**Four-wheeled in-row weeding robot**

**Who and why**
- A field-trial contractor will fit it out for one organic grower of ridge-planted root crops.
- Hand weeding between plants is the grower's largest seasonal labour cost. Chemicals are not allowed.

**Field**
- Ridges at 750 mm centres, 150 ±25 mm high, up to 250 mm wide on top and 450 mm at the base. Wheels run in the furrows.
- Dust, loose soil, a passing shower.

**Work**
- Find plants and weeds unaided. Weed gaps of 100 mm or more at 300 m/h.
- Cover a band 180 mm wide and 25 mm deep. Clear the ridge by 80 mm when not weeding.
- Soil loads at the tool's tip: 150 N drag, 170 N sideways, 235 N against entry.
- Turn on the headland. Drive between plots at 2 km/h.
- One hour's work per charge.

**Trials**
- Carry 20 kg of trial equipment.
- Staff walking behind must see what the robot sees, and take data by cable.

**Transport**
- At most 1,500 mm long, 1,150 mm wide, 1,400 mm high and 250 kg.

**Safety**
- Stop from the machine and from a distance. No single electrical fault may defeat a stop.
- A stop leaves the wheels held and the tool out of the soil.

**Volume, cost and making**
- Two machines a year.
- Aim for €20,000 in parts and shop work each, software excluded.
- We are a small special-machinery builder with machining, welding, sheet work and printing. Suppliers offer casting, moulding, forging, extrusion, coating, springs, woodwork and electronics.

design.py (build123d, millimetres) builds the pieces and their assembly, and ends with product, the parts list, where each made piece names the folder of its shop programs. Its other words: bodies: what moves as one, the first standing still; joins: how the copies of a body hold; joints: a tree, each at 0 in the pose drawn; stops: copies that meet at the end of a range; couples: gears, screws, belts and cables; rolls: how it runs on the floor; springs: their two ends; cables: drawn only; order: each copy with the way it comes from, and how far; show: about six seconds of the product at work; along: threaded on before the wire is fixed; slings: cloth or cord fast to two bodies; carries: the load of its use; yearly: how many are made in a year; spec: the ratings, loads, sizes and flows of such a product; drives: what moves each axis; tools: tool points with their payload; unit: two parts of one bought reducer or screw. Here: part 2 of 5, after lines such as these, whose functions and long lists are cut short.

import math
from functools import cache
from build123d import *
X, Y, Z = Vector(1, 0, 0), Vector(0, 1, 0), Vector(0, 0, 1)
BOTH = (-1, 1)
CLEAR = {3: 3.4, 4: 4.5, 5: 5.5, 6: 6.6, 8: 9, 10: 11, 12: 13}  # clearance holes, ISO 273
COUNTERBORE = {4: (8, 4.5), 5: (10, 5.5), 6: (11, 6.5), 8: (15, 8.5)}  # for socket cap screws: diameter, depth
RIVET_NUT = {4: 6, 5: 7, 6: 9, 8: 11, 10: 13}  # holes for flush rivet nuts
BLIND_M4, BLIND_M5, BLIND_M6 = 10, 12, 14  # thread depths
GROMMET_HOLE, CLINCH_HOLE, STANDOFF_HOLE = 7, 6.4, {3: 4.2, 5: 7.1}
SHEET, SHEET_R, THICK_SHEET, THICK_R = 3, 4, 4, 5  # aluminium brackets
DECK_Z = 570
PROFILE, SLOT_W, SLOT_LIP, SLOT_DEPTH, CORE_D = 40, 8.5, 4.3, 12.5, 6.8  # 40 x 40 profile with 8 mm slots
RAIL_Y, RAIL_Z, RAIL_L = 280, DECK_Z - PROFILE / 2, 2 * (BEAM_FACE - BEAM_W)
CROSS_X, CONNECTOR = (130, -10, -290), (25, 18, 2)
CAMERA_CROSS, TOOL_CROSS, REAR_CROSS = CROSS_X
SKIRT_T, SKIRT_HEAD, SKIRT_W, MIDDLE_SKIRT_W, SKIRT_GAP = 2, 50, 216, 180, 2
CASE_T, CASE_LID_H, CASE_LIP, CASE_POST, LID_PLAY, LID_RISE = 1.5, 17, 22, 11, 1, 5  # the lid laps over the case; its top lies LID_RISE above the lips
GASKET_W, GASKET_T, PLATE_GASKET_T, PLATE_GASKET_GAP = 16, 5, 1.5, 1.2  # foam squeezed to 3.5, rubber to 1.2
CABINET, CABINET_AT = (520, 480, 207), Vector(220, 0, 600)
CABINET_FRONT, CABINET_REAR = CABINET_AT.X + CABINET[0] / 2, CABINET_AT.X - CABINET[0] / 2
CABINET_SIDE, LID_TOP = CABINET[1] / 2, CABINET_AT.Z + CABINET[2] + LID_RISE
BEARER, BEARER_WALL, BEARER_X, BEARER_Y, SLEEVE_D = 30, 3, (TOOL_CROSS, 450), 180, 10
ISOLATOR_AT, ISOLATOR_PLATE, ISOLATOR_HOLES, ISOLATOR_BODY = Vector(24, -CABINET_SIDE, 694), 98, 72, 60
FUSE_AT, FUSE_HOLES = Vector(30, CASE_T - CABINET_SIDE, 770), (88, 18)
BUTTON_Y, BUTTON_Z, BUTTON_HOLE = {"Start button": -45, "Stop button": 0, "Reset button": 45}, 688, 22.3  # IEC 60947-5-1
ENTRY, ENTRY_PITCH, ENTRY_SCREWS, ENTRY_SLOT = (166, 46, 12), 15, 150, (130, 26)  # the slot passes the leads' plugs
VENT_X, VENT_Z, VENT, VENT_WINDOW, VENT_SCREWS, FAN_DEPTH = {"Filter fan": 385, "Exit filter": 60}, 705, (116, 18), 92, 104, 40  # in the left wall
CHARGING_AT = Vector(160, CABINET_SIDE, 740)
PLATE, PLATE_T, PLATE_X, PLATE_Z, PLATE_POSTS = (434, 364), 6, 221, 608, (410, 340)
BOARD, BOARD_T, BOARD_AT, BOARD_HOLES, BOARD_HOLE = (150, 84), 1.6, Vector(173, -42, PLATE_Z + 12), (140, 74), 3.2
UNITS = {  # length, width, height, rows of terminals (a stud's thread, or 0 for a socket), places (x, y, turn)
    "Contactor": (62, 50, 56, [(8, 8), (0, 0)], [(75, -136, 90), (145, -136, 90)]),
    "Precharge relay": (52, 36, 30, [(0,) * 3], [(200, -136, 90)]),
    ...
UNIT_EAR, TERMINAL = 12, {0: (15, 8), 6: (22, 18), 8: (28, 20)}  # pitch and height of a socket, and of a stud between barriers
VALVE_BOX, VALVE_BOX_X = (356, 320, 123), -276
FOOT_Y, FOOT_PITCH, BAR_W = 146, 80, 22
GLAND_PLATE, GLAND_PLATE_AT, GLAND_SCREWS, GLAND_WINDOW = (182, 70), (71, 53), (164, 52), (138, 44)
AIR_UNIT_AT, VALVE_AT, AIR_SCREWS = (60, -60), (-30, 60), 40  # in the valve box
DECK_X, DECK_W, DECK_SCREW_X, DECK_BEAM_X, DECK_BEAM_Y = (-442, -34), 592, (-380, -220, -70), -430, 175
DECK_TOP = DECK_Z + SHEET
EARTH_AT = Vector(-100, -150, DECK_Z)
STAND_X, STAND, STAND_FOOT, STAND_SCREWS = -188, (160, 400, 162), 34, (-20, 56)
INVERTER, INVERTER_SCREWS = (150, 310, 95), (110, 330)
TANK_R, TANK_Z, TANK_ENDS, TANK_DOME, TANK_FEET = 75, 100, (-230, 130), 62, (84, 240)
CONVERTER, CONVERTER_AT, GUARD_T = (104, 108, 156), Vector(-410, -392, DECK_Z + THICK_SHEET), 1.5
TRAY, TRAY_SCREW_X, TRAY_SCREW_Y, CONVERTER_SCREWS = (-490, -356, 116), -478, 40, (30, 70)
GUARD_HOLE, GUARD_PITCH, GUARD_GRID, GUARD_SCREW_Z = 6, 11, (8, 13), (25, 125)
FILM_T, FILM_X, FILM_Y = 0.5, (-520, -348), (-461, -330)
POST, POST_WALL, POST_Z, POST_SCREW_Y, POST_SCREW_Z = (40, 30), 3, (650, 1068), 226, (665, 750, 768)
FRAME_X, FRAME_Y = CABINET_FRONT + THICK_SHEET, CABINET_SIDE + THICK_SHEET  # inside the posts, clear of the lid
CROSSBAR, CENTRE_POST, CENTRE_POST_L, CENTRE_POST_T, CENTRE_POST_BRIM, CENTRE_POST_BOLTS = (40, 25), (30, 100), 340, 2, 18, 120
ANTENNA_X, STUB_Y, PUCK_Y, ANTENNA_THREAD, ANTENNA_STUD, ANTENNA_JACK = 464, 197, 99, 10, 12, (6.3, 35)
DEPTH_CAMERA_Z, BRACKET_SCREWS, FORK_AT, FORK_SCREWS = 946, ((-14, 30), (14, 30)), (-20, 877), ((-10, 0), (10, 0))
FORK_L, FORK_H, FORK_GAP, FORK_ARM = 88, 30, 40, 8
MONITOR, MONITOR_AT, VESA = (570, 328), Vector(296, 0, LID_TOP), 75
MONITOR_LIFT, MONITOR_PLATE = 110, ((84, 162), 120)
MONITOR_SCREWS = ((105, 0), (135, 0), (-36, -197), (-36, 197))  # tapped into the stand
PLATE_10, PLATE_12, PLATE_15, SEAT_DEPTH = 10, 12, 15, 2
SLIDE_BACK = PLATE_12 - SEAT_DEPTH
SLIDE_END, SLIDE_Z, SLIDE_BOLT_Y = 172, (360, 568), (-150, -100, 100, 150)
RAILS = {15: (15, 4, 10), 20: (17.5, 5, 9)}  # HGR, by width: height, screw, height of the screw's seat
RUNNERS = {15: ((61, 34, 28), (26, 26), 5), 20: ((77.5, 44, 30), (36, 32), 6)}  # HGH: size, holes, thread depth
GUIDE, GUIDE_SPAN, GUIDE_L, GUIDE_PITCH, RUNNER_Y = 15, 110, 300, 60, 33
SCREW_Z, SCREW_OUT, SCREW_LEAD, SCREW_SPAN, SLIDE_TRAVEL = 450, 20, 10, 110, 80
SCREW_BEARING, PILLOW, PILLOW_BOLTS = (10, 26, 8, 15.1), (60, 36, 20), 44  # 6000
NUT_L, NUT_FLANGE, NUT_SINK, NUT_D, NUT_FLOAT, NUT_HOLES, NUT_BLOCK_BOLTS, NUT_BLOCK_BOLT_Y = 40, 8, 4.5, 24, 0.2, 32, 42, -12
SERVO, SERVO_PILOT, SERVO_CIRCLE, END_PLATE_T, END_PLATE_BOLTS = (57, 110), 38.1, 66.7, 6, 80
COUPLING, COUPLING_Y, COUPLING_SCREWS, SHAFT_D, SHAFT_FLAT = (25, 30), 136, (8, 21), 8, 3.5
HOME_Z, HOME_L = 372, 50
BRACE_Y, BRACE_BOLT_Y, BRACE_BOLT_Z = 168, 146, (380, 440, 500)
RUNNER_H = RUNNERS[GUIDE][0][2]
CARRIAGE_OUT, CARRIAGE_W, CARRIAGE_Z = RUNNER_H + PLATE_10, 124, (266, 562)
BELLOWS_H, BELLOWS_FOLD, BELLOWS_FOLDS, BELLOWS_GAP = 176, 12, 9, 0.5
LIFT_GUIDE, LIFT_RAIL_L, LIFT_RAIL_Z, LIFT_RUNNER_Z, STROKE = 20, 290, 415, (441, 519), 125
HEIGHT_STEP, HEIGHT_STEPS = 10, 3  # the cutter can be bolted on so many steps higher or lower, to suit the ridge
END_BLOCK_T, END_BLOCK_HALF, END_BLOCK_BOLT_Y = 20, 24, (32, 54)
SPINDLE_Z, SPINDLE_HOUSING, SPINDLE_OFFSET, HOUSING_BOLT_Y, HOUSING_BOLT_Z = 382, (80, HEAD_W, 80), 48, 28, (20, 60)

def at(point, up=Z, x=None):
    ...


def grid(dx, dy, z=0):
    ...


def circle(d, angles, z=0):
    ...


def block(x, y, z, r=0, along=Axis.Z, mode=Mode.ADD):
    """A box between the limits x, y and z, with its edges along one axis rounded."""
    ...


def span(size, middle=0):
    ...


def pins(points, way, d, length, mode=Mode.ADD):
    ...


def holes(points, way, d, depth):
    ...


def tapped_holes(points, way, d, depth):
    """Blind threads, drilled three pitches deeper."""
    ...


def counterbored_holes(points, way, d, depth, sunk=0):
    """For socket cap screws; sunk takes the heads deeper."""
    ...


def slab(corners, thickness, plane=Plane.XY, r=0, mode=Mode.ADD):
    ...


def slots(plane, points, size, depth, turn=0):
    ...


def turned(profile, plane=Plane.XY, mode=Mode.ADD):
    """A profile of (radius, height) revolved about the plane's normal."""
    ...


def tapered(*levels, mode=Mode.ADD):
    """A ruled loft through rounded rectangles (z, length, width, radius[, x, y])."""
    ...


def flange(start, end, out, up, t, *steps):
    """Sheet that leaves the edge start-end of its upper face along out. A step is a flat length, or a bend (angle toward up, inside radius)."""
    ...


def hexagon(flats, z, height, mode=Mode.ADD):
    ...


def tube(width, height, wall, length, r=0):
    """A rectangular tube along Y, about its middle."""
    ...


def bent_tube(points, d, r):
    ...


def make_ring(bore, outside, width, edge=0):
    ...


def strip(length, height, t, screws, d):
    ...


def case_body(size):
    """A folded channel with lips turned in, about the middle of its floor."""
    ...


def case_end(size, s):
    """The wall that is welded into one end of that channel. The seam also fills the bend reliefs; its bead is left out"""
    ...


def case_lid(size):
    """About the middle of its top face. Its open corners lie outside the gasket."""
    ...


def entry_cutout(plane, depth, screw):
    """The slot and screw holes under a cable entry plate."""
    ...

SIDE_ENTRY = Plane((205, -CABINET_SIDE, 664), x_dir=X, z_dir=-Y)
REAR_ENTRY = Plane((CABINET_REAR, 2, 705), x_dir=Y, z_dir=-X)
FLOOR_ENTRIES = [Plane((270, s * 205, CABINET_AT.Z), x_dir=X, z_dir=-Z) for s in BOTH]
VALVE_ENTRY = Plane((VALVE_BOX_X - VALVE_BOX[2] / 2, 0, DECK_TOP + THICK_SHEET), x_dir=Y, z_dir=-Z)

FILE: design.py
ENTRIES = {  # where it sits, and the bore of each grommet
    "Side cable entry": (SIDE_ENTRY, (6, 0, 4, 2.8, 2.8, 2.8, 2.8, 2.8)),
    "Rear cable entry": (REAR_ENTRY, (12, 3, 12, 10, 10, 7, 6, 0)),
    "Right cable entry": (FLOOR_ENTRIES[0], (9, 10, 4, 5, 5, 0, 5, 9)),
    "Left cable entry": (FLOOR_ENTRIES[1], (9, 7, 4, 5, 5, 6, 7, 9)),
    "Valve cable entry": (VALVE_ENTRY, (8, 4, 5, 7.7, 7.7, 8, 8, 5)),  # the second stays open, to drain the box and vent the dump valve
}
SPLIT_ENTRIES = list(ENTRIES)[:4]  # the cabinet's open along their grommets, so leads are laid in with their plugs on
ON_VENTS = {name: at((x, CABINET_SIDE, VENT_Z), Y, -X) for name, x in VENT_X.items()}
VENT_BOLTS = [Vector(x + p.X, CABINET_SIDE - CASE_T, VENT_Z + p.Y) for x in VENT_X.values() for p in grid(VENT_SCREWS, VENT_SCREWS)]
CABINET_BOLTS = [Vector(x, s * BEARER_Y, CABINET_AT.Z + CASE_T) for x in BEARER_X for s in BOTH]
PLATE_STANDOFFS = [p + Vector(PLATE_X, 0, CABINET_AT.Z) for p in grid(*PLATE_POSTS)]
ISOLATOR_SCREWS = [ISOLATOR_AT + Vector(p.X, CASE_T, p.Y) for p in grid(ISOLATOR_HOLES, ISOLATOR_HOLES)]
FUSE_SCREWS = [FUSE_AT + Vector(p.X, -CASE_T, p.Y) for p in grid(*FUSE_HOLES)]
POST_BOLTS = [Vector(CABINET_FRONT - CASE_T, s * POST_SCREW_Y, z) for s in BOTH for z in POST_SCREW_Z]
BUTTONS = [Vector(CABINET_FRONT, y, BUTTON_Z) for y in BUTTON_Y.values()]
CENTRE_BOLTS = [Vector(CABINET_FRONT - CASE_T, y, POST_Z[1] - CENTRE_POST_L + 10) for y in span(CENTRE_POST_BOLTS)]


def cabinet_cutout(entry):
    entry_cutout(Plane(entry.origin - CABINET_AT, x_dir=entry.x_dir, z_dir=entry.z_dir), CASE_T, CLINCH_HOLE)


@cache
def make_cabinet():
    with BuildPart() as part:
        case_body(CABINET)
        for points, way, d in ((CABINET_BOLTS, -Z, CLEAR[6]), (PLATE_STANDOFFS, Z, STANDOFF_HOLE[5]), ([ISOLATOR_AT], Y, ISOLATOR_BODY + 1),
                               (ISOLATOR_SCREWS, -Y, CLEAR[4]), (FUSE_SCREWS + VENT_BOLTS, Y, CLEAR[4]), ([CHARGING_AT], -Y, BUTTON_HOLE)):
            holes([p - CABINET_AT for p in points], way, d, CASE_T)
        for x in VENT_X.values():
            block(span(VENT_WINDOW, x - CABINET_AT.X), span(2 * CASE_T, CABINET_SIDE), span(VENT_WINDOW, VENT_Z - CABINET_AT.Z), 3, Axis.Y, Mode.SUBTRACT)
        for entry in (SIDE_ENTRY, *FLOOR_ENTRIES):
            cabinet_cutout(entry)
    return part.part


@cache
def make_cabinet_front():
    with BuildPart() as part:
        case_end(CABINET, 1)
        holes([p - CABINET_AT for p in POST_BOLTS + CENTRE_BOLTS], X, CLEAR[5], CASE_T)
        holes([p - CABINET_AT for p in BUTTONS], -X, BUTTON_HOLE, CASE_T)
    return part.part


@cache
def make_cabinet_rear():
    with BuildPart() as part:
        case_end(CABINET, -1)
        cabinet_cutout(REAR_ENTRY)
    return part.part


@cache
def make_cabinet_lid():
    with BuildPart() as part:
        case_lid(CABINET)
        holes([(MONITOR_AT.X - CABINET_AT.X + x, y, 0) for x, y in MONITOR_SCREWS], -Z, CLEAR[5], CASE_T)
    return part.part


@cache
def make_bearer():
    with BuildPart() as part:
        tube(BEARER, BEARER, BEARER_WALL, CABINET[1])
        holes([(0, s * BEARER_Y, BEARER / 2) for s in BOTH], -Z, CLEAR[6], BEARER)
        holes([(0, s * BEARER_Y, BEARER / 2) for s in BOTH], -Z, SLEEVE_D + 0.2, BEARER_WALL)
    return part.part


def make_bearer_sleeve():
    """The cabinet's screw clamps through it, not across the hollow."""
    return make_ring(CLEAR[6], SLEEVE_D, BEARER - BEARER_WALL)


@cache
def make_pressure_bar(screws, d):
    """One on each side of a case's sheet spreads the screws' load into its corner."""
    middle = (screws[0] + screws[-1]) / 2
    with BuildPart() as part:
        strip(screws[-1] - screws[0] + BAR_W, BAR_W, THICK_SHEET, [x - middle for x in screws], CLEAR[d])
    return part.part


def make_post_bar():
    return make_pressure_bar(POST_SCREW_Z, 5)


def make_foot_bar():
    return make_pressure_bar(span(FOOT_PITCH), 6)


@cache
def make_monitor_plate():
    """It backs the lid under the stand's neck."""
    with BuildPart() as part:
        block(MONITOR_PLATE[0], span(MONITOR_PLATE[1]), (0, THICK_SHEET), 6)
        holes(MONITOR_SCREWS[:2], Z, CLEAR[5], THICK_SHEET)
    return part.part


@cache
def make_cable_entry(name, clasp=False):
    """The frame with its grommets, or the clasp that two screws of its own draw against it."""
    with BuildPart() as part:
        block(span(ENTRY[0]), span(ENTRY[1]), (0, ENTRY[2]), 8)
        for k, d in enumerate(ENTRIES[name][1]):
            grommet = Vector((k - 3.5) * ENTRY_PITCH, 0, ENTRY[2])
            holes([grommet], -Z, ENTRY_PITCH - 1, 2)
            if d:
                holes([grommet], -Z, d, ENTRY[2])
        holes([(s * ENTRY_SCREWS / 2, 0, 0) for s in BOTH], Z, CLEAR[5], ENTRY[2])
        if name in SPLIT_ENTRIES:
            holes([(s * (ENTRY_SLOT[0] / 2 - 2), ENTRY[1] / 2, ENTRY[2] / 2) for s in BOTH], -Y, 7, 3)
            block(span(ENTRY_SLOT[0] + 6), (0, ENTRY[1]), (0, ENTRY[2]), mode=Mode.INTERSECT if clasp else Mode.SUBTRACT)
    return part.part


FAN_PLUG = Vector(38, -38, -CASE_T - FAN_DEPTH)


@cache
def make_vent(fan):
    """Louvres that shed rain, over a filter mat. About the wall's outer face, y up."""
    (side, depth), inside = VENT, CASE_T + FAN_DEPTH * fan
    with BuildPart() as part:
        tapered((0, side, side, 6), (depth, side - 6, side - 6, 6))
        block(span(VENT_WINDOW - 1), span(VENT_WINDOW - 1), (-inside, 0), 3)
        for y in range(-42, 31, 12):
            slab([(y, depth), (y + 7, depth), (y + 17, 6), (y + 10, 6)], VENT_WINDOW - 6, Plane.YZ.offset(3 - VENT_WINDOW / 2), mode=Mode.SUBTRACT)
        turned([(16 * fan, -inside), (42, -inside), (42, 2), (16 * fan, 2)], mode=Mode.SUBTRACT)
        holes(grid(VENT_SCREWS, VENT_SCREWS), Z, 4, 9)
    return part.part


def unit_places(name):
    return [Location((x, y, PLATE_Z + PLATE_T), turn) for x, y, turn in UNITS[name][4]]


def unit_ears(name):
    return [Vector(s * (UNITS[name][0] + UNIT_EAR) / 2, 0, SHEET) for s in BOTH]


def unit_terminals(name):
    """Each terminal's kind and the point where its lead starts, row by row."""
    _, width, height, rows, _ = UNITS[name]
    found = []
    for j, row in enumerate(rows):
        pitches = [TERMINAL[kind][0] for kind in row]
        y = (j - (len(rows) - 1) / 2) * width / len(rows)
        found += [(kind, Vector(sum(pitches[:k]) + (pitches[k] - sum(pitches)) / 2, y, height + TERMINAL[kind][1])) for k, kind in enumerate(row)]
    return found


UNIT_SCREWS = [(place * Pos(ear)).position for name in UNITS for place in unit_places(name) for ear in unit_ears(name)]
BOARD_POSTS = [p + Vector(BOARD_AT.X, BOARD_AT.Y, PLATE_Z) for p in grid(*BOARD_HOLES)]


@cache
def make_unit(name):
    """A cased electrical unit with two ears, keyed sockets, and studs for the heavy leads' lugs; the lugs are left out"""
    length, width, height, rows, _ = UNITS[name]
    with BuildPart() as part:
        block(span(length), span(width), (0, height), 3)
        block(span(length + 2 * UNIT_EAR), span(24), (0, SHEET), 3)
        for y in range(14, width // 2 - 5, 7) if len(rows) == 1 else ():  # cooling grooves
            for s in BOTH:
                block(span(length), span(3, s * y), (height - 6, height), mode=Mode.SUBTRACT)
        for stud, p in unit_terminals(name):
            if stud:
                pins([p], -Z, stud, p.Z - height)
                pins([(p.X, p.Y, height)], Z, 2 * stud, 10)
                for x in span(TERMINAL[stud][0], p.X):
                    block(span(2, x), span(24, p.Y), (height, p.Z + 2))
            else:
                slab([(p.X + x, p.Y + y) for x, y in ((-6, -6), (6, -6), (6, 3), (3, 6), (-6, 6))], p.Z - height, Plane.XY.offset(height))
        holes(unit_ears(name), -Z, CLEAR[4], SHEET)
    return part.part


@cache
def make_mounting_plate():
    with BuildPart() as part:
        block(span(PLATE[0]), span(PLATE[1]), (0, PLATE_T), 6)
        for points, d in ((PLATE_STANDOFFS, CLEAR[5]), (UNIT_SCREWS, 4), (BOARD_POSTS, STANDOFF_HOLE[3])):
            holes([(p.X - PLATE_X, p.Y, 0) for p in points], Z, d, PLATE_T)
    return part.part


@cache
def make_controller_board():
    with BuildPart() as part:
        block(span(BOARD[0]), span(BOARD[1]), (0, BOARD_T))
        holes(grid(*BOARD_HOLES), Z, BOARD_HOLE, BOARD_T)
    return part.part


ISOLATOR_POLES, FUSE_POLES = [Vector(s * 14, 0, -62) for s in BOTH], [Vector(s * 35, 0, 32) for s in BOTH]


@cache
def make_isolator():
    with BuildPart() as part:
        tapered((0, ISOLATOR_PLATE, ISOLATOR_PLATE, 5), (10, ISOLATOR_PLATE - 4, ISOLATOR_PLATE - 4, 5))
        pins([(0, 0, 0)], -Z, ISOLATOR_BODY, 50)
        turned([(0, -8), (9.1, -8), (9.1, -2), (5.1, -2), (5.1, 10), (0, 10)], mode=Mode.SUBTRACT)
        pins(ISOLATOR_POLES, Z, 14, 12)
        holes(grid(ISOLATOR_HOLES, ISOLATOR_HOLES), Z, 4, 8)
    return part.part


@cache
def make_isolator_knob():
    with BuildPart() as part:
        turned([(0, -8), (9, -8), (9, -2.1), (5, -2.1), (5, 10), (42, 10), (42, 30), (39, 35), (32, 35), (29, 22), (0, 22)])
        holes(circle(90, range(15, 360, 30), 14), Z, 11, 22)
        block(span(16), span(60), (22, 42), 5)
    return part.part


@cache
def make_fuse_holder():
    with BuildPart() as part:
        block(span(106), span(30), (0, 24), 4)
        pins(FUSE_POLES, -Z, 14, 8)
        holes(grid(*FUSE_HOLES), Z, 4, 9)
    return part.part


BUTTON_DEPTH = 44


@cache
def make_button_body(d=36, height=6):
    """With its bezel or collar; the charging socket has its cap there."""
    with BuildPart() as part:
        turned([(0, -BUTTON_DEPTH), (9.5, -BUTTON_DEPTH), (9.5, -14), (11, -14), (11, 0), (d / 2, 0), (d / 2, height - 3), (d / 2 - 2, height), (0, height)])
    return part.part


@cache
def make_button_cap(d, height):
    with BuildPart() as part:
        turned([(0, 6), (11, 6), (11, 0.4 * height + 4), (d / 2, 0.4 * height + 5), (d / 2, height + 3), (d / 2 - 3, height + 5),
                (d / 4, height + 5.5), (d / 4, height + 4.5), (0, height + 4.5)])
    return part.part


@cache
def make_button_nut():
    with BuildPart() as part:
        hexagon(27, 0, 5)
        holes([(0, 0, 0)], Z, 22, 5)
    return part.part


GLAND_NUTS = [Vector(GLAND_PLATE_AT[0] + p.X, CASE_T - VALVE_BOX[1] / 2, GLAND_PLATE_AT[1] + p.Y) for p in grid(*GLAND_SCREWS)]
FOOT_BOLTS = [Vector(x, s * FOOT_Y, DECK_Z) for x in (REAR_CROSS, REAR_CROSS - FOOT_PITCH) for s in BOTH]
PLATE_GROMMET = Vector(42, 0, 0)
AIR_HOLES = [Vector(0, s * AIR_SCREWS / 2, 0) for s in BOTH]


@cache
def make_valve_box():
    """It stands on its -x end."""
    with BuildPart() as part:
        case_body(VALVE_BOX)
        holes(GLAND_NUTS, -Y, CLINCH_HOLE, CASE_T)
        block(span(GLAND_WINDOW[0], GLAND_PLATE_AT[0]), span(2 * CASE_T, -VALVE_BOX[1] / 2), span(GLAND_WINDOW[1], GLAND_PLATE_AT[1]), 5, Axis.Y, Mode.SUBTRACT)
        holes([Vector(unit) + p for unit in (AIR_UNIT_AT, VALVE_AT) for p in AIR_HOLES], Z, CLEAR[4], CASE_T)
    return part.part


@cache
def make_valve_box_base():
    with BuildPart() as part:
        case_end(VALVE_BOX, -1)
        entry_cutout(Plane((-VALVE_BOX[0] / 2, 0, VALVE_BOX[2] / 2), x_dir=Y, z_dir=-X), CASE_T, CLINCH_HOLE)
        holes([(-VALVE_BOX[0] / 2, p.Y, VALVE_BOX_X - p.X) for p in FOOT_BOLTS], X, CLEAR[6], CASE_T)
    return part.part


@cache
def make_valve_box_roof():
    with BuildPart() as part:
        case_end(VALVE_BOX, 1)
    return part.part


@cache
def make_valve_box_lid():
    with BuildPart() as part:
        case_lid(VALVE_BOX)
    return part.part


@cache
def make_gland_plate():
    with BuildPart() as part:
        block(span(GLAND_PLATE[0]), span(GLAND_PLATE[1]), (0, CASE_T), 5)
        holes(grid(*GLAND_SCREWS), Z, CLEAR[5], CASE_T)
        holes([PLATE_GROMMET], Z, GROMMET_HOLE, CASE_T)
    return part.part


@cache
def make_gland_plate_rim():
    with BuildPart() as part:
        with BuildSketch():
            RectangleRounded(*GLAND_PLATE, 5)
            with BuildSketch(mode=Mode.SUBTRACT) as window:
                Rectangle(GLAND_PLATE[0] - 20, GLAND_PLATE[1] - 16)
                chamfer(window.vertices(), 14)
        extrude(amount=CASE_T)
        holes(grid(*GLAND_SCREWS), Z, CLEAR[5], CASE_T)
    return part.part


@cache
def make_gland_plate_gasket():
    """At its free thickness."""
    with BuildPart() as part:
        block(span(GLAND_PLATE[0]), span(GLAND_PLATE[1]), (0, PLATE_GASKET_T), 5)
        block(span(GLAND_WINDOW[0]), span(GLAND_WINDOW[1]), (0, PLATE_GASKET_T), 5, mode=Mode.SUBTRACT)
        holes(grid(*GLAND_SCREWS), Z, CLEAR[5], PLATE_GASKET_T)
    return part.part


SILENCER_STEM = 20


@cache
def make_silencer():
    """About its shoulder; the stem goes through a membrane into the exhaust hose."""
    with BuildPart() as part:
        turned([(0, 26), (6.5, 26), (6.5, 0), (4, 0), (4, -SILENCER_STEM), (3, -SILENCER_STEM), (3, 23), (0, 23)])
    return part.part


EXHAUST_PORTS = [Vector(36, s * 22, 26) for s in BOTH]
AIR_UNIT_PORTS = [Vector(0, -62, 26), Vector(0, 62, 26), Vector(-36, 30, 26), Vector(34, 28, 38)]  # in, out, coil, pressure sensor
VALVE_PORTS = [Vector(28, 0, 26), Vector(-28, -14, 26), Vector(-28, 14, 26), Vector(-22, 52, 26)]  # in, two out, coil


@cache
def make_air_unit():
    """Filter-regulator with its bowl and knob, and the dump valve beside it."""
    with BuildPart() as part:
        block(span(44), span(100), (0, 50), 4)
        turned([(0, -100), (10, -100), (18, -88), (18, 0), (15, 22), (15, 56), (13, 60), (0, 60)], Plane((0, -24, 26), z_dir=X))
        pins(AIR_UNIT_PORTS[:1], Y, 14, 124)
        pins(AIR_UNIT_PORTS[2:3], X, 22, 20)
        pins(AIR_UNIT_PORTS[3:], -X, 16, 16)
        holes(AIR_HOLES, Z, 4, 9)
    return part.part


@cache
def make_lift_valve():
    with BuildPart() as part:
        block(span(32), (-36, 68), (0, 40), 3)
        pins(VALVE_PORTS[:1], -X, 14, 14)
        pins(VALVE_PORTS[1:], X, 14, 14)
        pins(EXHAUST_PORTS, -X, 11, 20)  # throttles
        holes(AIR_HOLES, Z, 4, 9)
    return part.part


# Rear deck

DECK_BOLTS = [Vector(x, s * RAIL_Y, DECK_TOP) for x in DECK_SCREW_X for s in BOTH]
DECK_BEAM_BOLTS = [Vector(DECK_BEAM_X, s * DECK_BEAM_Y, DECK_TOP) for s in BOTH]
STAND_NUTS = [Vector(x, s * (STAND[1] + STAND_FOOT + 4) / 2, THICK_SHEET) for x in STAND_SCREWS for s in BOTH]
TANK_SCREWS = [p + Y * sum(TANK_ENDS) / 2 for p in grid(*TANK_FEET)]


@cache
def make_deck():
    with BuildPart() as part:
        block(DECK_X, span(DECK_W), (0, SHEET), 5)
        holes([(p.X, p.Y, 0) for p in DECK_BOLTS + DECK_BEAM_BOLTS + FOOT_BOLTS], Z, CLEAR[6], SHEET)
        holes([(STAND_X + p.X, p.Y, 0) for p in STAND_NUTS], Z, CLEAR[5], SHEET)
        holes([(EARTH_AT.X, EARTH_AT.Y, 0)], Z, 5, SHEET)
        holes([p + X * STAND_X for p in grid(*INVERTER_SCREWS)], Z, CLINCH_HOLE, SHEET)
        block(span(ENTRY[1] + 6, VALVE_ENTRY.origin.X), span(ENTRY[0] + 6), (0, SHEET), 10, mode=Mode.SUBTRACT)
    return part.part


@cache
def make_compressor_stand():
    (length, width, height), t, turn = STAND, THICK_SHEET, THICK_SHEET + THICK_R
    with BuildPart() as part:
        block(span(length), span(width - 2 * turn), (height - t, height))
        for s in BOTH:
            edge = s * (width / 2 - turn)
            flange((-length / 2, edge, height - t), (length / 2, edge, height - t), Y * s, -Z, t, (90, THICK_R), height - 2 * turn, (-90, THICK_R), STAND_FOOT - THICK_R)
        block(span(length - 64), span(width + 2), (36, height - 44), 10, Axis.Y, Mode.SUBTRACT)
        holes(STAND_NUTS, -Z, CLINCH_HOLE, t)
        holes([p + Z * height for p in TANK_SCREWS], -Z, CLEAR[6], t)
    return part.part


INVERTER_PORTS = [Vector(30, -INVERTER[1] / 2 - 12, 50), Vector(5, -INVERTER[1] / 2 - 12, 70), Vector(-35, -INVERTER[1] / 2 - 12, 60)]  # plus, minus, 230 V
INVERTER_EARTH, EARTH_LUG = Vector(36, -INVERTER[1] / 2 - 6, 22), (5, 6, 1)
EARTH_WASHER, INVERTER_FOOT = (5.3, 10, 0.6), 8


@cache
def make_inverter():
    """A sealed, finned case on two feet, clear of water on the deck. Its leads leave through glands."""
    length, width, height = INVERTER
    with BuildPart() as part:
        block(span(length), span(width), (INVERTER_FOOT, height), 6, Axis.Y)
        for s in BOTH:
            block(span(length - 16), span(40, s * width / 2), (0, SHEET), 4)
            block(span(length - 16), span(16, s * (width / 2 - 8)), (SHEET, INVERTER_FOOT))
        for z in range(16, height - 12, 12):
            for s in BOTH:
                block(span(12, s * length / 2), span(width), (z, z + 6), mode=Mode.SUBTRACT)
        pins(INVERTER_PORTS, Y, 18, 12)
        pins([INVERTER_EARTH], Y, 9, 6)
        holes(grid(*INVERTER_SCREWS), Z, CLEAR[5], SHEET)
    return part.part


PUMP_Y, PUMP_Z, PUMP_SEAT, MANIFOLD_Y, MANIFOLD_Z = 74, 236, 180, -175, (217, 249)
PUMP_SCREWS = [p + Y * 65 for p in grid(120, 40, PUMP_SEAT)]
COUPLER_TIP, SWITCH_PORT = Vector(0, -312, 252), Vector(24, -208, 266)
NIPPLE_D, NIPPLE_L, NIPPLE_PITCH = 13.16, 10, 1.337  # G1/4
NIPPLES = {"riser": (Vector(0, MANIFOLD_Y, MANIFOLD_Z[0]), Z), "switch": (Vector(0, MANIFOLD_Y, MANIFOLD_Z[1]), -Z),
           "regulator": (Vector(0, -228, COUPLER_TIP.Z), Y), "coupler": (Vector(0, -286, COUPLER_TIP.Z), Y)}


def nipples(*names, mode=Mode.ADD):
    for name in names:
        point, way = NIPPLES[name]
        pins([point], way, NIPPLE_D, NIPPLE_L + 2 * (mode == Mode.SUBTRACT), mode)


@cache
def make_air_tank():
    """With its feet, pump bracket, riser and carrying handle."""
    near, far = TANK_ENDS
    with BuildPart() as part:
        with BuildSketch(Plane.XY.offset(TANK_Z)):
            with Locations((0, near), (0, far)):
                Ellipse(TANK_R, TANK_DOME)
            Polygon((-TANK_R, near), (TANK_R, near), (TANK_R, far), (-TANK_R, far), align=None)
            split(bisect_by=Plane.YZ)
        revolve(axis=Axis((0, 0, TANK_Z), Y))
        pins([(0, y - 4, TANK_Z) for y in TANK_ENDS], Y, 2 * TANK_R + 4, 8)  # weld seams
        for p in TANK_SCREWS[:2]:
            block(span(112), span(26, p.Y), (12, 56), 3)
        pins(TANK_SCREWS, Z, 24, 12)
        block(span(84), (20, 100), (TANK_Z + 50, PUMP_SEAT), 4)
        block(span(136), (34, 96), (PUMP_SEAT - 8, PUMP_SEAT), 4)
        holes(PUMP_SCREWS, -Z, 6, 8)
        pins([(0, MANIFOLD_Y, TANK_Z)], Z, 20, MANIFOLD_Z[0] - TANK_Z)
        nipples("riser")
        bent_tube([(70, -75, 108), (70, 16, 108), (70, 16, 250), (70, -92, 365), (70, -150, 365)], 22, 36)
        turned([(0, 0), (13, 0), (16, 6), (16, 88), (19, 94), (19, 104), (15, 108), (5, 108), (5, 100), (0, 100)], Plane((70, -118, 365), z_dir=-Y))  # grip
        pins([(70, -212, 351)], -Y, 18, 12)
        holes(TANK_SCREWS, Z, 6, 12)
    return part.part


@cache
def make_pump():
    """Motor with its capacitor box, crankcase, ribbed cylinder and head."""
    with BuildPart() as part:
        turned([(0, -45), (40, -45), (50, -35), (50, -10), (53, -10), (53, 0), (50, 0), (50, 50), (54, 50), (54, 60), (51, 60), (51, 96), (42, 106), (0, 106)],
               Plane((0, 0, PUMP_Z), z_dir=Y))
        block((-42, 22), (-100, -43), (214, 296), 6)
        block(span(70), (40, 90), (PUMP_SEAT, 205))
        block(span(136), (34, 96), (PUMP_SEAT, PUMP_SEAT + 4), 4)
        block((20, 22), (-78, -47), (268, 288), mode=Mode.SUBTRACT)  # the rating plate's recess
        head = Plane((0, PUMP_Y, PUMP_Z))
        turned([(0, 40), (22, 40), (22, 80), (28, 80), (28, 86), (26, 87), (26, 97), (22, 100), (0, 100)], head)
        holes([head.origin + p for p in circle(44, range(0, 360, 20), 58)], Z, 4, 22)  # between the cylinder's ribs
        for x in range(-16, 17, 8):
            block(span(3, x), span(60, PUMP_Y), (PUMP_Z + 97, PUMP_Z + 100), mode=Mode.SUBTRACT)
        for angle in range(-30, 41, 10):  # the fan cowl's slots
            slots(Plane(Vector(48, 87, PUMP_Z).rotate(Axis((0, 0, PUMP_Z), -Y), angle), x_dir=Y, z_dir=X.rotate(Axis((0, 0, 0), -Y), angle)), [(0, 0)], (16, 4), 4)
        holes(PUMP_SCREWS, Z, CLEAR[6], 4)
    return part.part


@cache
def make_manifold():
    with BuildPart() as part:
        block(span(36), (-228, -122), MANIFOLD_Z, 4)
        pins([NIPPLES["regulator"][0]], Y, 26, 24)
        pins([(0, -140, 232)], X, 20, 34)  # safety valve
        nipples("riser", "switch", "regulator", mode=Mode.SUBTRACT)
    return part.part


@cache
def make_pressure_switch():
    with BuildPart() as part:
        tapered((MANIFOLD_Z[1], 88, 66, 5, -10, -168), (310, 80, 60, 6, -10, -168))
        block((-22, -14), (-204, -196), (256, 310), mode=Mode.SUBTRACT)
        block((14, 36), (-204, -195), (MANIFOLD_Z[1], 282), mode=Mode.SUBTRACT)  # the lead's recess
        block((29, 36), (-186, -130), (MANIFOLD_Z[1], 278), mode=Mode.SUBTRACT)
        pins([SWITCH_PORT], Y, 16, 14)
        nipples("switch")
        bent_tube([(-14, -185, 308), (-14, -185, 350), (-14, -151, 350), (-14, -151, 308)], 4, 16)  # pull loop
    return part.part


@cache
def make_regulator():
    with BuildPart() as part:
        pins([(0, -228, COUPLER_TIP.Z)], -Y, 44, 58)
        pins([(0, -254, COUPLER_TIP.Z)], Z, 16, 32)
        pins([(0, -254, COUPLER_TIP.Z + 32)], Z, 46, 22)
        nipples("regulator")
        nipples("coupler", mode=Mode.SUBTRACT)
    return part.part


@cache
def make_air_coupler():
    with BuildPart() as part:
        turned([(0, 0), (7, 0), (7, 6), (14, 8), (16, 12), (16, 26), (0, 26)], Plane(COUPLER_TIP, z_dir=Y))
        nipples("coupler")
    return part.part


CONVERTER_HOLES = [Vector(CONVERTER_SCREWS[0], s * CONVERTER_SCREWS[1] / 2, 0) for s in BOTH]
GUARD_SCREWS = {s: [Vector(s * CONVERTER[0] / 2, 0, z) for z in GUARD_SCREW_Z] for s in BOTH}
CONVERTER_PORTS = [Vector(x, CONVERTER[1] / 2 + 8, 60) for x in (30, 5, -20)]  # in, out, monitor
GUARD_TOP = CONVERTER_AT.Z + CONVERTER[2] + 3 + GUARD_T


@cache
def make_converter_tray():
    with BuildPart() as part:
        block((TRAY[0] - CONVERTER_AT.X, TRAY[1] - CONVERTER_AT.X), span(TRAY[2]), (-THICK_SHEET, 0), 5)
        holes([(TRAY_SCREW_X - CONVERTER_AT.X, s * TRAY_SCREW_Y, 0) for s in BOTH], -Z, CLEAR[6], THICK_SHEET)
        holes(CONVERTER_HOLES, -Z, CLEAR[5], THICK_SHEET)
    return part.part


@cache
def make_converter():
    length, width, height = CONVERTER
    with BuildPart() as part:
        block(span(length), (8 - width / 2, width / 2), (0, height), 3)
        pins(CONVERTER_PORTS, -Y, 14, 8)
        holes(CONVERTER_HOLES, Z, 5, 10)
        for s in BOTH:
            holes(GUARD_SCREWS[s], X * -s, 4, 9)
    return part.part


@cache
def make_converter_guard():
    """A perforated face with two sides and a roof."""
    t, (length, width, height), (columns, rows) = GUARD_T, CONVERTER, GUARD_GRID
    x, y, top = length / 2 - t, -width / 2, height + 3 - t
    with BuildPart() as part:
        block((-x, x), (y - t, y), (2, top))
        for s in BOTH:
            flange((s * x, y, 2), (s * x, y, top - 0.5), X * s, Y, t, (90, t), width - 24)
            holes(GUARD_SCREWS[s], X * s, CLEAR[4], t)
        flange((0.5 - x, y, top), (x - 0.5, y, top), Z, Y, t, (90, t), width - t)
        holes([((i - (columns - 1) / 2 + (j % 2 - 0.5) / 2) * GUARD_PITCH, y, 28 + j * (GUARD_PITCH - 1.5)) for i in range(columns) for j in range(rows)], -Y, GUARD_HOLE, t)
    return part.part


@cache
def make_film_hood():
    """About the guard's roof; its creases are left out."""
    t, r = FILM_T, 4
    (rear, front), (outer, inner) = (x - CONVERTER_AT.X for x in FILM_X), (y - CONVERTER_AT.Y for y in FILM_Y)
    with BuildPart() as part:
        block((rear + r, front - r), (outer + r, inner), (0, t))
        flange((rear + r, outer + r + 1, 0), (rear + r, inner, 0), -X, -Z, t, (90, r), 290)
        flange((front - r, outer + r + 1, 0), (front - r, inner, 0), X, -Z, t, (90, r), 150)
        flange((rear + r + 1, outer + r, 0), (front - r - 1, outer + r, 0), -Y, -Z, t, (90, r), 10)
        left, right = rear + r + 1, front - r - 1
        slab([(left, -r), (left, -300), (left + 22, -308), (left + 26, -332), (left + 108, -305), (left + 100, -240), (right, -200), (right, -r)], t, Plane.XZ.offset(-outer))
    return part.part


@cache
def make_keyboard_mat():
    """It keeps the keyboard from sliding, and off the lid's edge"""
    with BuildPart() as part:
        block(span(VALVE_BOX[2] - 21), span(VALVE_BOX[1] - 20), (0, SHEET), 5)
    return part.part


@cache
def make_keyboard():
    with BuildPart() as part:
        slab([(-65, 0), (65, 0), (65, 16), (-65, 10)], 440, Plane.XZ.offset(-220), 3)
        for row in range(5):
            block(span(16, 21 * row - 42), span(416), (8, 15 + row), 2)
    return part.part

@cache
def make_mouse():
    with BuildPart() as part:
        for z, length, width, x in ((0, 118, 62, 0), (12, 122, 66, 0), (28, 92, 54, -8), (39, 36, 22, -16)):
            with BuildSketch(Plane((x, 0, z))):
                Ellipse(length / 2, width / 2)
        loft()
        with BuildSketch(Plane.XY.offset(5)):  # the shell's seam
            Ellipse(70, 40)
            Ellipse(59.5, 31.5, mode=Mode.SUBTRACT)
        extrude(amount=1, mode=Mode.SUBTRACT)
        block((12, 62), span(1), (20, 40), mode=Mode.SUBTRACT)  # between the buttons
        for s in BOTH:
            slots(Plane((0, s * 29.5, 15), x_dir=X, z_dir=Y * s), [(x, 0) for x in range(-24, 13, 6)], (12, 2.5), 6, 90)  # grip ribs
    return part.part


# Antenna frame, cameras and monitor

def post(width, depth, holes_at, way):
    """An angle about its heel."""
    t = POST_WALL
    slab([(0, 0), (width, 0), (width, t), (t, t), (t, depth), (0, depth)], POST_Z[1] - POST_Z[0])
    holes([holes_at * (FRAME_Y + t - POST_SCREW_Y) + Z * (z - POST_Z[0]) for z in POST_SCREW_Z], way, CLEAR[5], t)


@cache
def make_right_post():
    with BuildPart() as part:
        post(*reversed(POST), X, Y)
    return part.part


@cache
def make_left_post():
    with BuildPart() as part:
        post(*POST, Y, X)
    return part.part


ANTENNA_Y = (-STUB_Y, -PUCK_Y, 0, PUCK_Y, STUB_Y)
CROSSBAR_AT = Vector(FRAME_X - CROSSBAR[0] / 2, 0, POST_Z[1] - CROSSBAR[1] / 2)
CENTRE_FACE = FRAME_X + CENTRE_POST[0]


@cache
def make_crossbar():
    with BuildPart() as part:
        tube(*CROSSBAR, POST_WALL, 2 * FRAME_Y)
        holes([(ANTENNA_X - CROSSBAR_AT.X, y, CROSSBAR[1] / 2) for y in ANTENNA_Y], -Z, RIVET_NUT[ANTENNA_THREAD], POST_WALL)
        holes([(ANTENNA_X - CROSSBAR_AT.X, y, -CROSSBAR[1] / 2) for y in ANTENNA_Y], Z, ANTENNA_JACK[0] + 1.2, POST_WALL)
        holes([(CROSSBAR[0] / 2, p.Y, 0) for p in CENTRE_BOLTS], -X, RIVET_NUT[5], POST_WALL)
    return part.part


@cache
def make_grommet():
    neck, t = GROMMET_HOLE / 2, CASE_T
    with BuildPart() as part:
        turned([(1.5, -2), (neck + 2, -2), (neck + 2, 0), (neck, 0), (neck, t), (neck + 0.6, t), (neck - 0.5, t + 2), (1.5, t + 2)])
    return part.part


BRACKET_BOLTS = [Vector(CENTRE_FACE, y, DEPTH_CAMERA_Z + z) for y, z in BRACKET_SCREWS]
FORK_BOLTS = [Vector(CENTRE_FACE, FORK_AT[0] + y, FORK_AT[1] + z) for y, z in FORK_SCREWS]


@cache
def make_centre_post():
    """A folded top hat, about the middle of its face's upper edge. Its brims are screwed to the crossbar and the cabinet."""
    (depth, width), t = CENTRE_POST, CENTRE_POST_T
    half = width / 2 - 2 * t
    with BuildPart() as part:
        block((-t, 0), (-half, half), (-CENTRE_POST_L, 0))
        for s in BOTH:
            flange((-t, s * half, -CENTRE_POST_L), (-t, s * half, 0), Y * s, -X, t, (90, t), depth - 4 * t, (-90, t), CENTRE_POST_BRIM - t)
        holes([(0, p.Y, p.Z - POST_Z[1]) for p in BRACKET_BOLTS + FORK_BOLTS], -X, RIVET_NUT[4], t)
        holes([(-depth, p.Y, z - POST_Z[1]) for p in CENTRE_BOLTS for z in (p.Z, CROSSBAR_AT.Z)], X, CLEAR[5], t)
    return part.part


@cache
def make_antenna(d, height, shoulder):
    """On a collar. Its stud runs on through the crossbar as an SMA jack, so the lead is screwed on in the open"""
    jack, stud, collar = ANTENNA_JACK[0] / 2, ANTENNA_THREAD / 2, 0.35 * height
    with BuildPart() as part:
        turned([(0, -ANTENNA_JACK[1]), (jack, -ANTENNA_JACK[1]), (jack, -ANTENNA_STUD), (stud, -ANTENNA_STUD), (stud, 0), (d / 2 + 1.5, 0), (d / 2 + 1.5, collar - 1),
                (d / 2 - 0.5, collar + 1), (d / 2 - shoulder / 2, height - 3), (d / 2 - shoulder, height), (0, height)])
    return part.part


DEPTH_CAMERA_PLUG, RADIO_PLUG, DEPTH_CAMERA_TILT = Vector(50, -18, -12), Vector(-29, 0, 8), 30
DEPTH_CAMERA_HOLES, BRACKET_T = [Vector(56 + s * 22.5, 0, 0) for s in BOTH], 6


@cache
def make_camera_bracket():
    """About the camera's top, on the post's face."""
    with BuildPart() as part:
        block((0, BRACKET_T), span(56), (-24, 44), 4, Axis.X)
        block((0, 98), span(26), (0, BRACKET_T), 3)
        block((0, 34), span(56), (0, BRACKET_T))
        for y in (-28, 23):
            slab([(0, 0), (34, 0), (34, 14), (12, 40), (0, 40)], 5, Plane.XZ.offset(-y - 5))
        holes([(0, y, z) for y, z in BRACKET_SCREWS], X, CLEAR[4], BRACKET_T)
        holes(DEPTH_CAMERA_HOLES, Z, CLEAR[3], BRACKET_T)
    return part.part


@cache
def make_depth_camera():
    """Lens and emitter sit in its undercut nose, and look forward and down at the row, over the fork and the skirt"""
    nose = Plane((95.5, 0, -15.5), x_dir=Y, z_dir=X.rotate(Axis.Y, DEPTH_CAMERA_TILT))
    with BuildPart() as part:
        block(span(90, 56), span(25), (-25, 0), 3)
        split(bisect_by=nose, keep=Keep.BOTTOM)
        holes([nose.origin + Y * y for y in span(11)], -nose.z_dir, 9, 1)
        pins([DEPTH_CAMERA_PLUG], Y, 9, 8)
        holes(DEPTH_CAMERA_HOLES, -Z, 3, 6)
    return part.part


FORK_PIVOT = FORK_L - FORK_H / 2


@cache
def make_camera_fork():
    """A spare mount; it stands empty."""
    width = FORK_GAP + 2 * FORK_ARM
    with BuildPart() as part:
        block((0, FORK_PIVOT), span(width), span(FORK_H))
        pins([(FORK_PIVOT, -width / 2, 0)], Y, FORK_H, width)
        block((FORK_ARM, FORK_L + 10), span(FORK_GAP), span(FORK_H), 3, mode=Mode.SUBTRACT)
        holes([(FORK_PIVOT, -width / 2, 0)], Y, 12, width)
        holes([(0, y, z) for y, z in FORK_SCREWS], X, CLEAR[4], FORK_ARM)
    return part.part


MONITOR_BACK, MONITOR_PORTS = 42, [Vector(26, y, MONITOR_LIFT + 26) for y in (-90, -170)]


@cache
def make_monitor():
    """About the lid under the screen's middle; its domed back faces forward."""
    (width, height), dome = MONITOR, 1900
    middle = MONITOR_LIFT + height / 2
    with BuildPart() as part:
        block((0, MONITOR_BACK + 1), span(width), span(height, middle), 6, Axis.X)
        with Locations((MONITOR_BACK - dome, 0, middle)):
            Sphere(dome, mode=Mode.INTERSECT)
        block((0, 1), span(width - 16), span(height - 22, middle + 3), mode=Mode.SUBTRACT)
        block((20, MONITOR_BACK), (-205, -45), span(40, MONITOR_LIFT + 26), 6, Axis.X, Mode.SUBTRACT)
        pins(MONITOR_PORTS, -X, 12, 6)
        holes([(MONITOR_BACK, p.X, middle - 48 + p.Y) for p in grid(VESA, VESA)], -X, 9, 8)
        slab([(30, 128), (30, 166), (66, 166), (150, 46), (156, 0), (88, 0), (92, 38), (52, 100)], 44, Plane.XZ.offset(-22))  # neck
        for s in BOTH:
            block((80, 160), span(2, s * 22), span(1, 42), mode=Mode.SUBTRACT)  # its seam
            for x, y, width, high in ((122, 0, 62, 32), (-48, s * 212, 24, 16)):
                with BuildSketch(Plane((x, y, 0), x_dir=X, z_dir=-Y)):
                    Rectangle(width, high, align=(Align.CENTER, Align.MIN))
            loft()
        holes(MONITOR_SCREWS, Z, 5, 12)
    return part.part


@cache
def make_screen():
    with BuildPart() as part:
        block((0, 1), span(MONITOR[0] - 19), span(MONITOR[1] - 25, MONITOR_LIFT + MONITOR[1] / 2 + 3))
    return part.part


@cache
def make_cable_flap():
    with BuildPart() as part:
        flange((-95, -SKIRT_T, 0), (95, -SKIRT_T, 0), -Z, -Y, SKIRT_T, 22, (28, 20), 50)
    return part.part


STRAP_H, BAND = 48, (32, 1)


@cache
def make_corner_strap():
    """About the right post's outer corner."""
    with BuildPart() as part:
        flange((-145, 0, 0), (-145, 0, STRAP_H), X, Y, SKIRT_T, 143, (90, SKIRT_T), 84)
    return part.part


@cache
def make_radio_stop():
    with BuildPart() as part:
        block(span(46), span(20), (0, 16), 5)
        pins([RADIO_PLUG], X, 9, 8)
    return part.part


@cache
def make_sealing_band(length):
    with BuildPart() as part:
        block(span(length), span(BAND[0]), (0, BAND[1]), 1)
    return part.part


def make_front_band():
    return make_sealing_band(CABINET[1] - 8)


def make_side_band():
    return make_sealing_band(CABINET[0] - 8)


# Tool slide. Plates lie as seen from the rear, about the ball screw's height: x to the robot's right, y up, z rearward.

GUIDE_Z, RAIL_HOLES = span(GUIDE_SPAN, SCREW_Z), [(k - 2) * GUIDE_PITCH for k in range(5)]
GUIDE_BOLTS = [(y, z) for z in GUIDE_Z for y in RAIL_HOLES]
SEAT_Y = (-(GUIDE_SPAN + GUIDE) / 2, (GUIDE_SPAN + GUIDE) / 2 + 0.5)  # the lower rail stands on its shoulder; the carriage lines up the upper one
PILLOW_Y = SCREW_SPAN + PILLOW[2] / 2
PILLOW_HOLES = [(s * PILLOW_Y, SCREW_Z + k * PILLOW_BOLTS / 2) for s in BOTH for k in BOTH]
SPACER_HOLES = [p + X * s * RUNNER_Y for s in BOTH for p in grid(*RUNNERS[GUIDE][1])]
RUNNER_BOLTS = [(p.X, z + p.Y) for z in GUIDE_Z for p in SPACER_HOLES]
BRACE_BOLTS = [(s * BRACE_BOLT_Y, z) for s in BOTH for z in BRACE_BOLT_Z]
NUT_BOLTS = [(NUT_BLOCK_BOLT_Y, SCREW_Z + k * NUT_BLOCK_BOLTS / 2) for k in BOTH]
LIFT_RAIL_BOLTS = [(0, LIFT_RAIL_Z + z) for z in RAIL_HOLES]
END_BLOCK_Z = {-1: CARRIAGE_Z[0] + END_BLOCK_T, 1: CARRIAGE_Z[1] - END_BLOCK_T}  # their inner faces: the spring's seat and the cylinder's
END_BLOCK_BOLTS = [(s * y, z + s * END_BLOCK_T / 2) for s, z in END_BLOCK_Z.items() for y in END_BLOCK_BOLT_Y]
END_THREADS = {s: [Vector(s * SLIDE_END, y, -SLIDE_BACK / 2) for y in span(END_PLATE_BOLTS)] for s in BOTH}
HOME_AT = (-CARRIAGE_W / 2, HOME_Z)  # at the lower spacer's end, with the carriage in the middle


def on_plate(points, height=0):
    return [Vector(-y, z - SCREW_Z, height) for y, z in points]


@cache
def make_slide_plate():
    """One milled seat carries both rails and both pillow blocks."""
    with BuildPart() as part:
        block(span(2 * SLIDE_END), (SLIDE_Z[0] - SCREW_Z, SLIDE_Z[1] - SCREW_Z), (-SLIDE_BACK, SEAT_DEPTH), 2)
        block(span(2 * SLIDE_END), SEAT_Y, (0, SEAT_DEPTH), mode=Mode.SUBTRACT)
        for points, d in (([(y, RAIL_Z) for y in SLIDE_BOLT_Y], CLEAR[6]), (GUIDE_BOLTS, 4), (PILLOW_HOLES + BRACE_BOLTS, 5), ([HOME_AT], 8)):
            holes(on_plate(points, -SLIDE_BACK), Z, d, PLATE_12)
        for s, points in END_THREADS.items():
            tapped_holes(points, X * -s, 5, BLIND_M5)
    return part.part


@cache
def make_slide_brace():
    """Carries the soil's pull on the blade into two cross members. About the corner of the slide plate's back and the frame's underside, on its outer face."""
    t, turn, under = THICK_SHEET, THICK_SHEET + THICK_R, RAIL_Z - PROFILE / 2
    reach, drop, width = CAMERA_CROSS - TOOL_CROSS + PROFILE, under - SLIDE_Z[0] - 2, BRACE_Y - BRACE_BOLT_Y + 14 - turn
    with BuildPart() as part:
        slab([(turn, -turn), (reach, -turn), (reach, -30), (30, -drop), (turn, -drop)], t, Plane.XZ)
        flange((turn, -t, -drop), (turn, -t, -turn - 2), -X, -Y, t, (90, THICK_R), width)
        flange((turn + 2, -t, -turn), (reach, -t, -turn), Z, -Y, t, (90, THICK_R), width)
        holes([(0, BRACE_BOLT_Y - BRACE_Y, z - under) for z in BRACE_BOLT_Z], X, CLEAR[5], t)
        holes([(x - TOOL_CROSS + PROFILE / 2, BRACE_BOLT_Y - BRACE_Y, 0) for x in CROSS_X[:2]], -Z, CLEAR[6], t)
    return part.part


@cache
def make_mirrored_slide_brace():
    with BuildPart() as part:
        add(make_slide_brace())
        mirror(about=Plane.XZ, mode=Mode.REPLACE)
    return part.part


def rail_section(width, play=0):
    half, height = width / 2 + play, RAILS[width][0]
    flank = [(half, 0), (half, height - 7), (half - 1.5, height - 5), (half, height - 3), (half, height + play)]
    return flank + [(-y, z) for y, z in reversed(flank)]


@cache
def make_guide_rail(width, length):
    height, screw, seat = RAILS[width]
    with BuildPart() as part:
        slab(rail_section(width), length, Plane.YZ.offset(-length / 2))
        holes([(x, 0, 0) for x in RAIL_HOLES], Z, CLEAR[screw], height)
        holes([(x, 0, seat) for x in RAIL_HOLES], Z, COUNTERBORE[screw][0] - 0.5, height)
    return part.part


@cache
def make_runner(rail):
    (length, width, height), pattern, thread = RUNNERS[rail]
    with BuildPart() as part:
        block(span(length), span(width), (4.5, height - 1), 2)
        block(span(pattern[0] + 14), span(width), (4.5, height))
        slab(rail_section(rail, 0.03), length, Plane.YZ.offset(-length / 2), mode=Mode.SUBTRACT)
        holes(grid(*pattern, height), -Z, RAILS[rail][1], thread)
    return part.part


SPACER_HALF, SPACER_EDGE = RUNNERS[GUIDE][0][1] / 2, (GUIDE_SPAN - BELLOWS_H) / 2
SPACER_LIP = (-SPACER_HALF - 2, SEAT_DEPTH + 1 - RUNNER_H)  # its inner face and its tip


@cache
def make_carriage_spacer():
    """About its runners' top. Its lip closes the slide between the two bellows."""
    with BuildPart() as part:
        block(span(CARRIAGE_W), (SPACER_EDGE, SPACER_HALF), (0, PLATE_10))
        block(span(CARRIAGE_W), (SPACER_EDGE, SPACER_LIP[0]), (SPACER_LIP[1], 0))
        holes(SPACER_HOLES, Z, CLEAR[4], PLATE_10)
    return part.part


LIFT_GROOVE = LIFT_GUIDE + 0.06


@cache
def make_carriage_plate():
    """The lift's rail lies in its groove."""
    height = [z - SCREW_Z for z in CARRIAGE_Z]
    with BuildPart() as part:
        block(span(CARRIAGE_W), height, (0, PLATE_15))
        block(span(LIFT_GROOVE), height, (PLATE_15 - SEAT_DEPTH, PLATE_15), mode=Mode.SUBTRACT)
        counterbored_holes(on_plate(RUNNER_BOLTS, PLATE_15), -Z, 4, PLATE_15)
        counterbored_holes(on_plate(NUT_BOLTS, PLATE_15), -Z, 5, PLATE_15, SEAT_DEPTH)
        holes(on_plate(LIFT_RAIL_BOLTS), Z, 5, PLATE_15)
        holes(on_plate(END_BLOCK_BOLTS), Z, CLEAR[6], PLATE_15)
    return part.part


# Pieces on the ball screw: z along it, y toward the slide plate, x up or down.

def flatted_shaft(start, end):
    pins([(0, 0, start)], Z, SHAFT_D, end - start)
    block(span(SHAFT_D), (-SHAFT_D, -SHAFT_FLAT), (start, end), mode=Mode.SUBTRACT)


@cache
def make_ball_screw():
    journal = SCREW_SPAN + PILLOW[2]
    with BuildPart() as part:
        pins([(0, 0, -SCREW_SPAN)], Z, 12, 2 * SCREW_SPAN)
        pins([(0, 0, -journal)], Z, SCREW_BEARING[0], 2 * journal)
        flatted_shaft(journal, COUPLING_Y + 14)
    return part.part


NUT_FACE = NUT_L / 2 - NUT_FLANGE


@cache
def make_ball_nut():
    with BuildPart() as part:
        pins([(0, 0, NUT_FACE)], Z, 42, NUT_FLANGE)
        block(span(42), span(30), span(NUT_L), mode=Mode.INTERSECT)
        pins([(0, 0, -NUT_L / 2)], Z, NUT_D - 0.04, NUT_L)
        holes([(0, 0, -NUT_L / 2)], Z, 12.05, NUT_L)
        holes([(s * NUT_HOLES / 2, 0, NUT_FACE) for s in BOTH], Z, CLEAR[4], NUT_FLANGE)
        holes([(s * NUT_HOLES / 2, 0, NUT_L / 2) for s in BOTH], -Z, 7.5, NUT_SINK)
    return part.part


NUT_BLOCK_W, NUT_BLOCK_DEPTH, NUT_BORE = 56, (SCREW_OUT - CARRIAGE_OUT, 17), NUT_D + 2 * NUT_FLOAT
NUT_BLOCK_THREADS = [Vector(z - SCREW_Z, NUT_BLOCK_DEPTH[0], y) for y, z in NUT_BOLTS]


@cache
def make_nut_block():
    """The nut floats in its bore until the flange screws are tightened, with the carriage run up to a pillow block."""
    bore = NUT_BORE / 2
    with BuildPart() as part:
        block(span(NUT_BLOCK_W), NUT_BLOCK_DEPTH, (-NUT_L / 2, NUT_FACE))
        turned([(0, -NUT_L / 2), (bore, -NUT_L / 2), (bore, NUT_FACE - 0.5), (bore + 0.5, NUT_FACE), (0, NUT_FACE)], mode=Mode.SUBTRACT)
        tapped_holes([(s * NUT_HOLES / 2, 0, NUT_FACE) for s in BOTH], -Z, 4, BLIND_M4)
        tapped_holes(NUT_BLOCK_THREADS, Y, 5, BLIND_M5)
    return part.part


PILLOW_BORE, PILLOW_SEAT = 22, SCREW_BEARING[1] - 0.02  # 26 N7


@cache
def make_pillow_block():
    """About its inner face."""
    (length, height, width), seat = PILLOW, PILLOW_SEAT / 2
    with BuildPart() as part:
        block(span(length), (SCREW_OUT - height, SCREW_OUT), (0, width))
        turned([(0, 0), (seat + 0.5, 0), (seat, 0.5), (seat, SCREW_BEARING[2]), (PILLOW_BORE / 2, SCREW_BEARING[2]), (PILLOW_BORE / 2, width), (0, width)], mode=Mode.SUBTRACT)
        counterbored_holes([(s * PILLOW_BOLTS / 2, SCREW_OUT - height, width / 2) for s in BOTH], Y, 5, height)
    return part.part


BUMPER_T = SCREW_SPAN - SLIDE_TRAVEL - NUT_L / 2


def make_bumper():
    return make_ring(18, 32, BUMPER_T)


SERVO_HOLES, SERVO_SEAT = circle(SERVO_CIRCLE, range(45, 360, 90)), SERVO_PILOT + 0.04
END_PLATE_HOLES = [Vector(x, SCREW_OUT + SLIDE_BACK / 2, 0) for x in span(END_PLATE_BOLTS)]
BELLOWS_OUT = CARRIAGE_OUT + BELLOWS_FOLD


def end_plate(t):
    """It closes one end of the slide and takes a bellows. Its cut corners clear the cross member."""
    half, rear, front = BELLOWS_H / 2 + 2, SCREW_OUT - BELLOWS_OUT - 1, SCREW_OUT + SLIDE_BACK + 2
    side = [(half, rear), (half, front - 8), (half - 18, front)]
    slab(side + [(-x, y) for x, y in reversed(side)], t, r=3)
    holes(END_PLATE_HOLES, Z, CLEAR[5], t)


@cache
def make_servo_plate():
    with BuildPart() as part:
        end_plate(PLATE_10)
        holes([(0, 0, 0)], Z, SERVO_SEAT, PLATE_10)
        holes(SERVO_HOLES, Z, 4, PLATE_10)
    return part.part


@cache
def make_end_plate():
    with BuildPart() as part:
        end_plate(END_PLATE_T)
    return part.part


BELLOWS_L = SLIDE_END - CARRIAGE_W / 2


@cache
def make_bellows():
    """A folded cover, open toward the slide plate, with a self-adhesive flange at each end. About the carriage's side."""
    lip, cloth, folds = 1.5, 1.4, 2 * BELLOWS_FOLDS
    pleats = [(lip + k * (BELLOWS_L - 2 * lip) / folds, (BELLOWS_FOLD - cloth) * (k % 2)) for k in range(folds + 1)]
    with BuildPart() as part:
        for wall, mode in ((0, Mode.ADD), (cloth, Mode.SUBTRACT)):
            tapered(*((z, BELLOWS_H - 2 * (inset + wall), 2 * (BELLOWS_OUT - inset - wall), 2, 0, SCREW_OUT) for z, inset in pleats), mode=mode)
        for z in (0, BELLOWS_L - lip):
            block(span(BELLOWS_H), span(2 * BELLOWS_OUT, SCREW_OUT), (z, z + lip), 2)
            block(span(BELLOWS_H - 2 * BELLOWS_FOLD), span(2 * CARRIAGE_OUT, SCREW_OUT), (z, z + lip), 2, mode=Mode.SUBTRACT)
        split(bisect_by=Plane.XZ.offset(SEAT_DEPTH + BELLOWS_GAP - SCREW_OUT))
    return part.part


SERVO_PLUG = Vector(0, -SERVO[0] / 2 - 10, 80)


@cache
def make_servo():
    side, length = SERVO
    with BuildPart() as part:
        block(span(side), span(side), (0, 5), 2)
        slab([(p.X, p.Y) for p in circle(side / math.cos(math.pi / 8) - 3, [22.5 + 45 * k for k in range(8)])], length)
        pins([(0, 0, 0)], -Z, SERVO_PILOT, 2.5)
        pins([SERVO_PLUG], Y, 14, 14)
        holes([(0, 0, -3)], Z, SHAFT_D + 0.05, 43)
        holes(SERVO_HOLES, Z, CLEAR[4], 5)
    return part.part


@cache
def make_motor_shaft():
    """About the motor's face."""
    with BuildPart() as part:
        flatted_shaft(-28, -4)
        pins([(0, 0, -4)], Z, SHAFT_D, 44)
    return part.part


@cache
def make_coupling():
    d, length = COUPLING
    with BuildPart() as part:
        turned([(SHAFT_D / 2 + 0.01, 0), (8, 0), (8, 1), (d / 2, 1), (d / 2, 13), (7, 13), (7, 16), (d / 2, 16), (d / 2, length), (SHAFT_D / 2 + 0.01, length)])
        holes([(0, 0, z) for z in COUPLING_SCREWS], -Y, 4, d)
    return part.part


HOME_TIP = -PLATE_12


@cache
def make_home_switch():
    """About the slide plate's back. Its face is flush with the plate, and the lower spacer's lip passes over it."""
    with BuildPart() as part:
        pins([(0, 0, HOME_TIP)], Z, 8, HOME_L)
        hexagon(13, 0, 4)
    return part.part


# Tool lift

HEAD_BOLTS = [(p.Y, z + p.X) for z in LIFT_RUNNER_Z for p in grid(*RUNNERS[LIFT_GUIDE][1])]
HOUSING_BOLTS = [(s * HOUSING_BOLT_Y, SPINDLE_Z + z) for s in BOTH for z in HOUSING_BOLT_Z]
HEIGHT_HOLES = sorted({(y, z + k * HEIGHT_STEP) for y, z in HOUSING_BOLTS for k in range(-HEIGHT_STEPS, HEIGHT_STEPS + 1)})
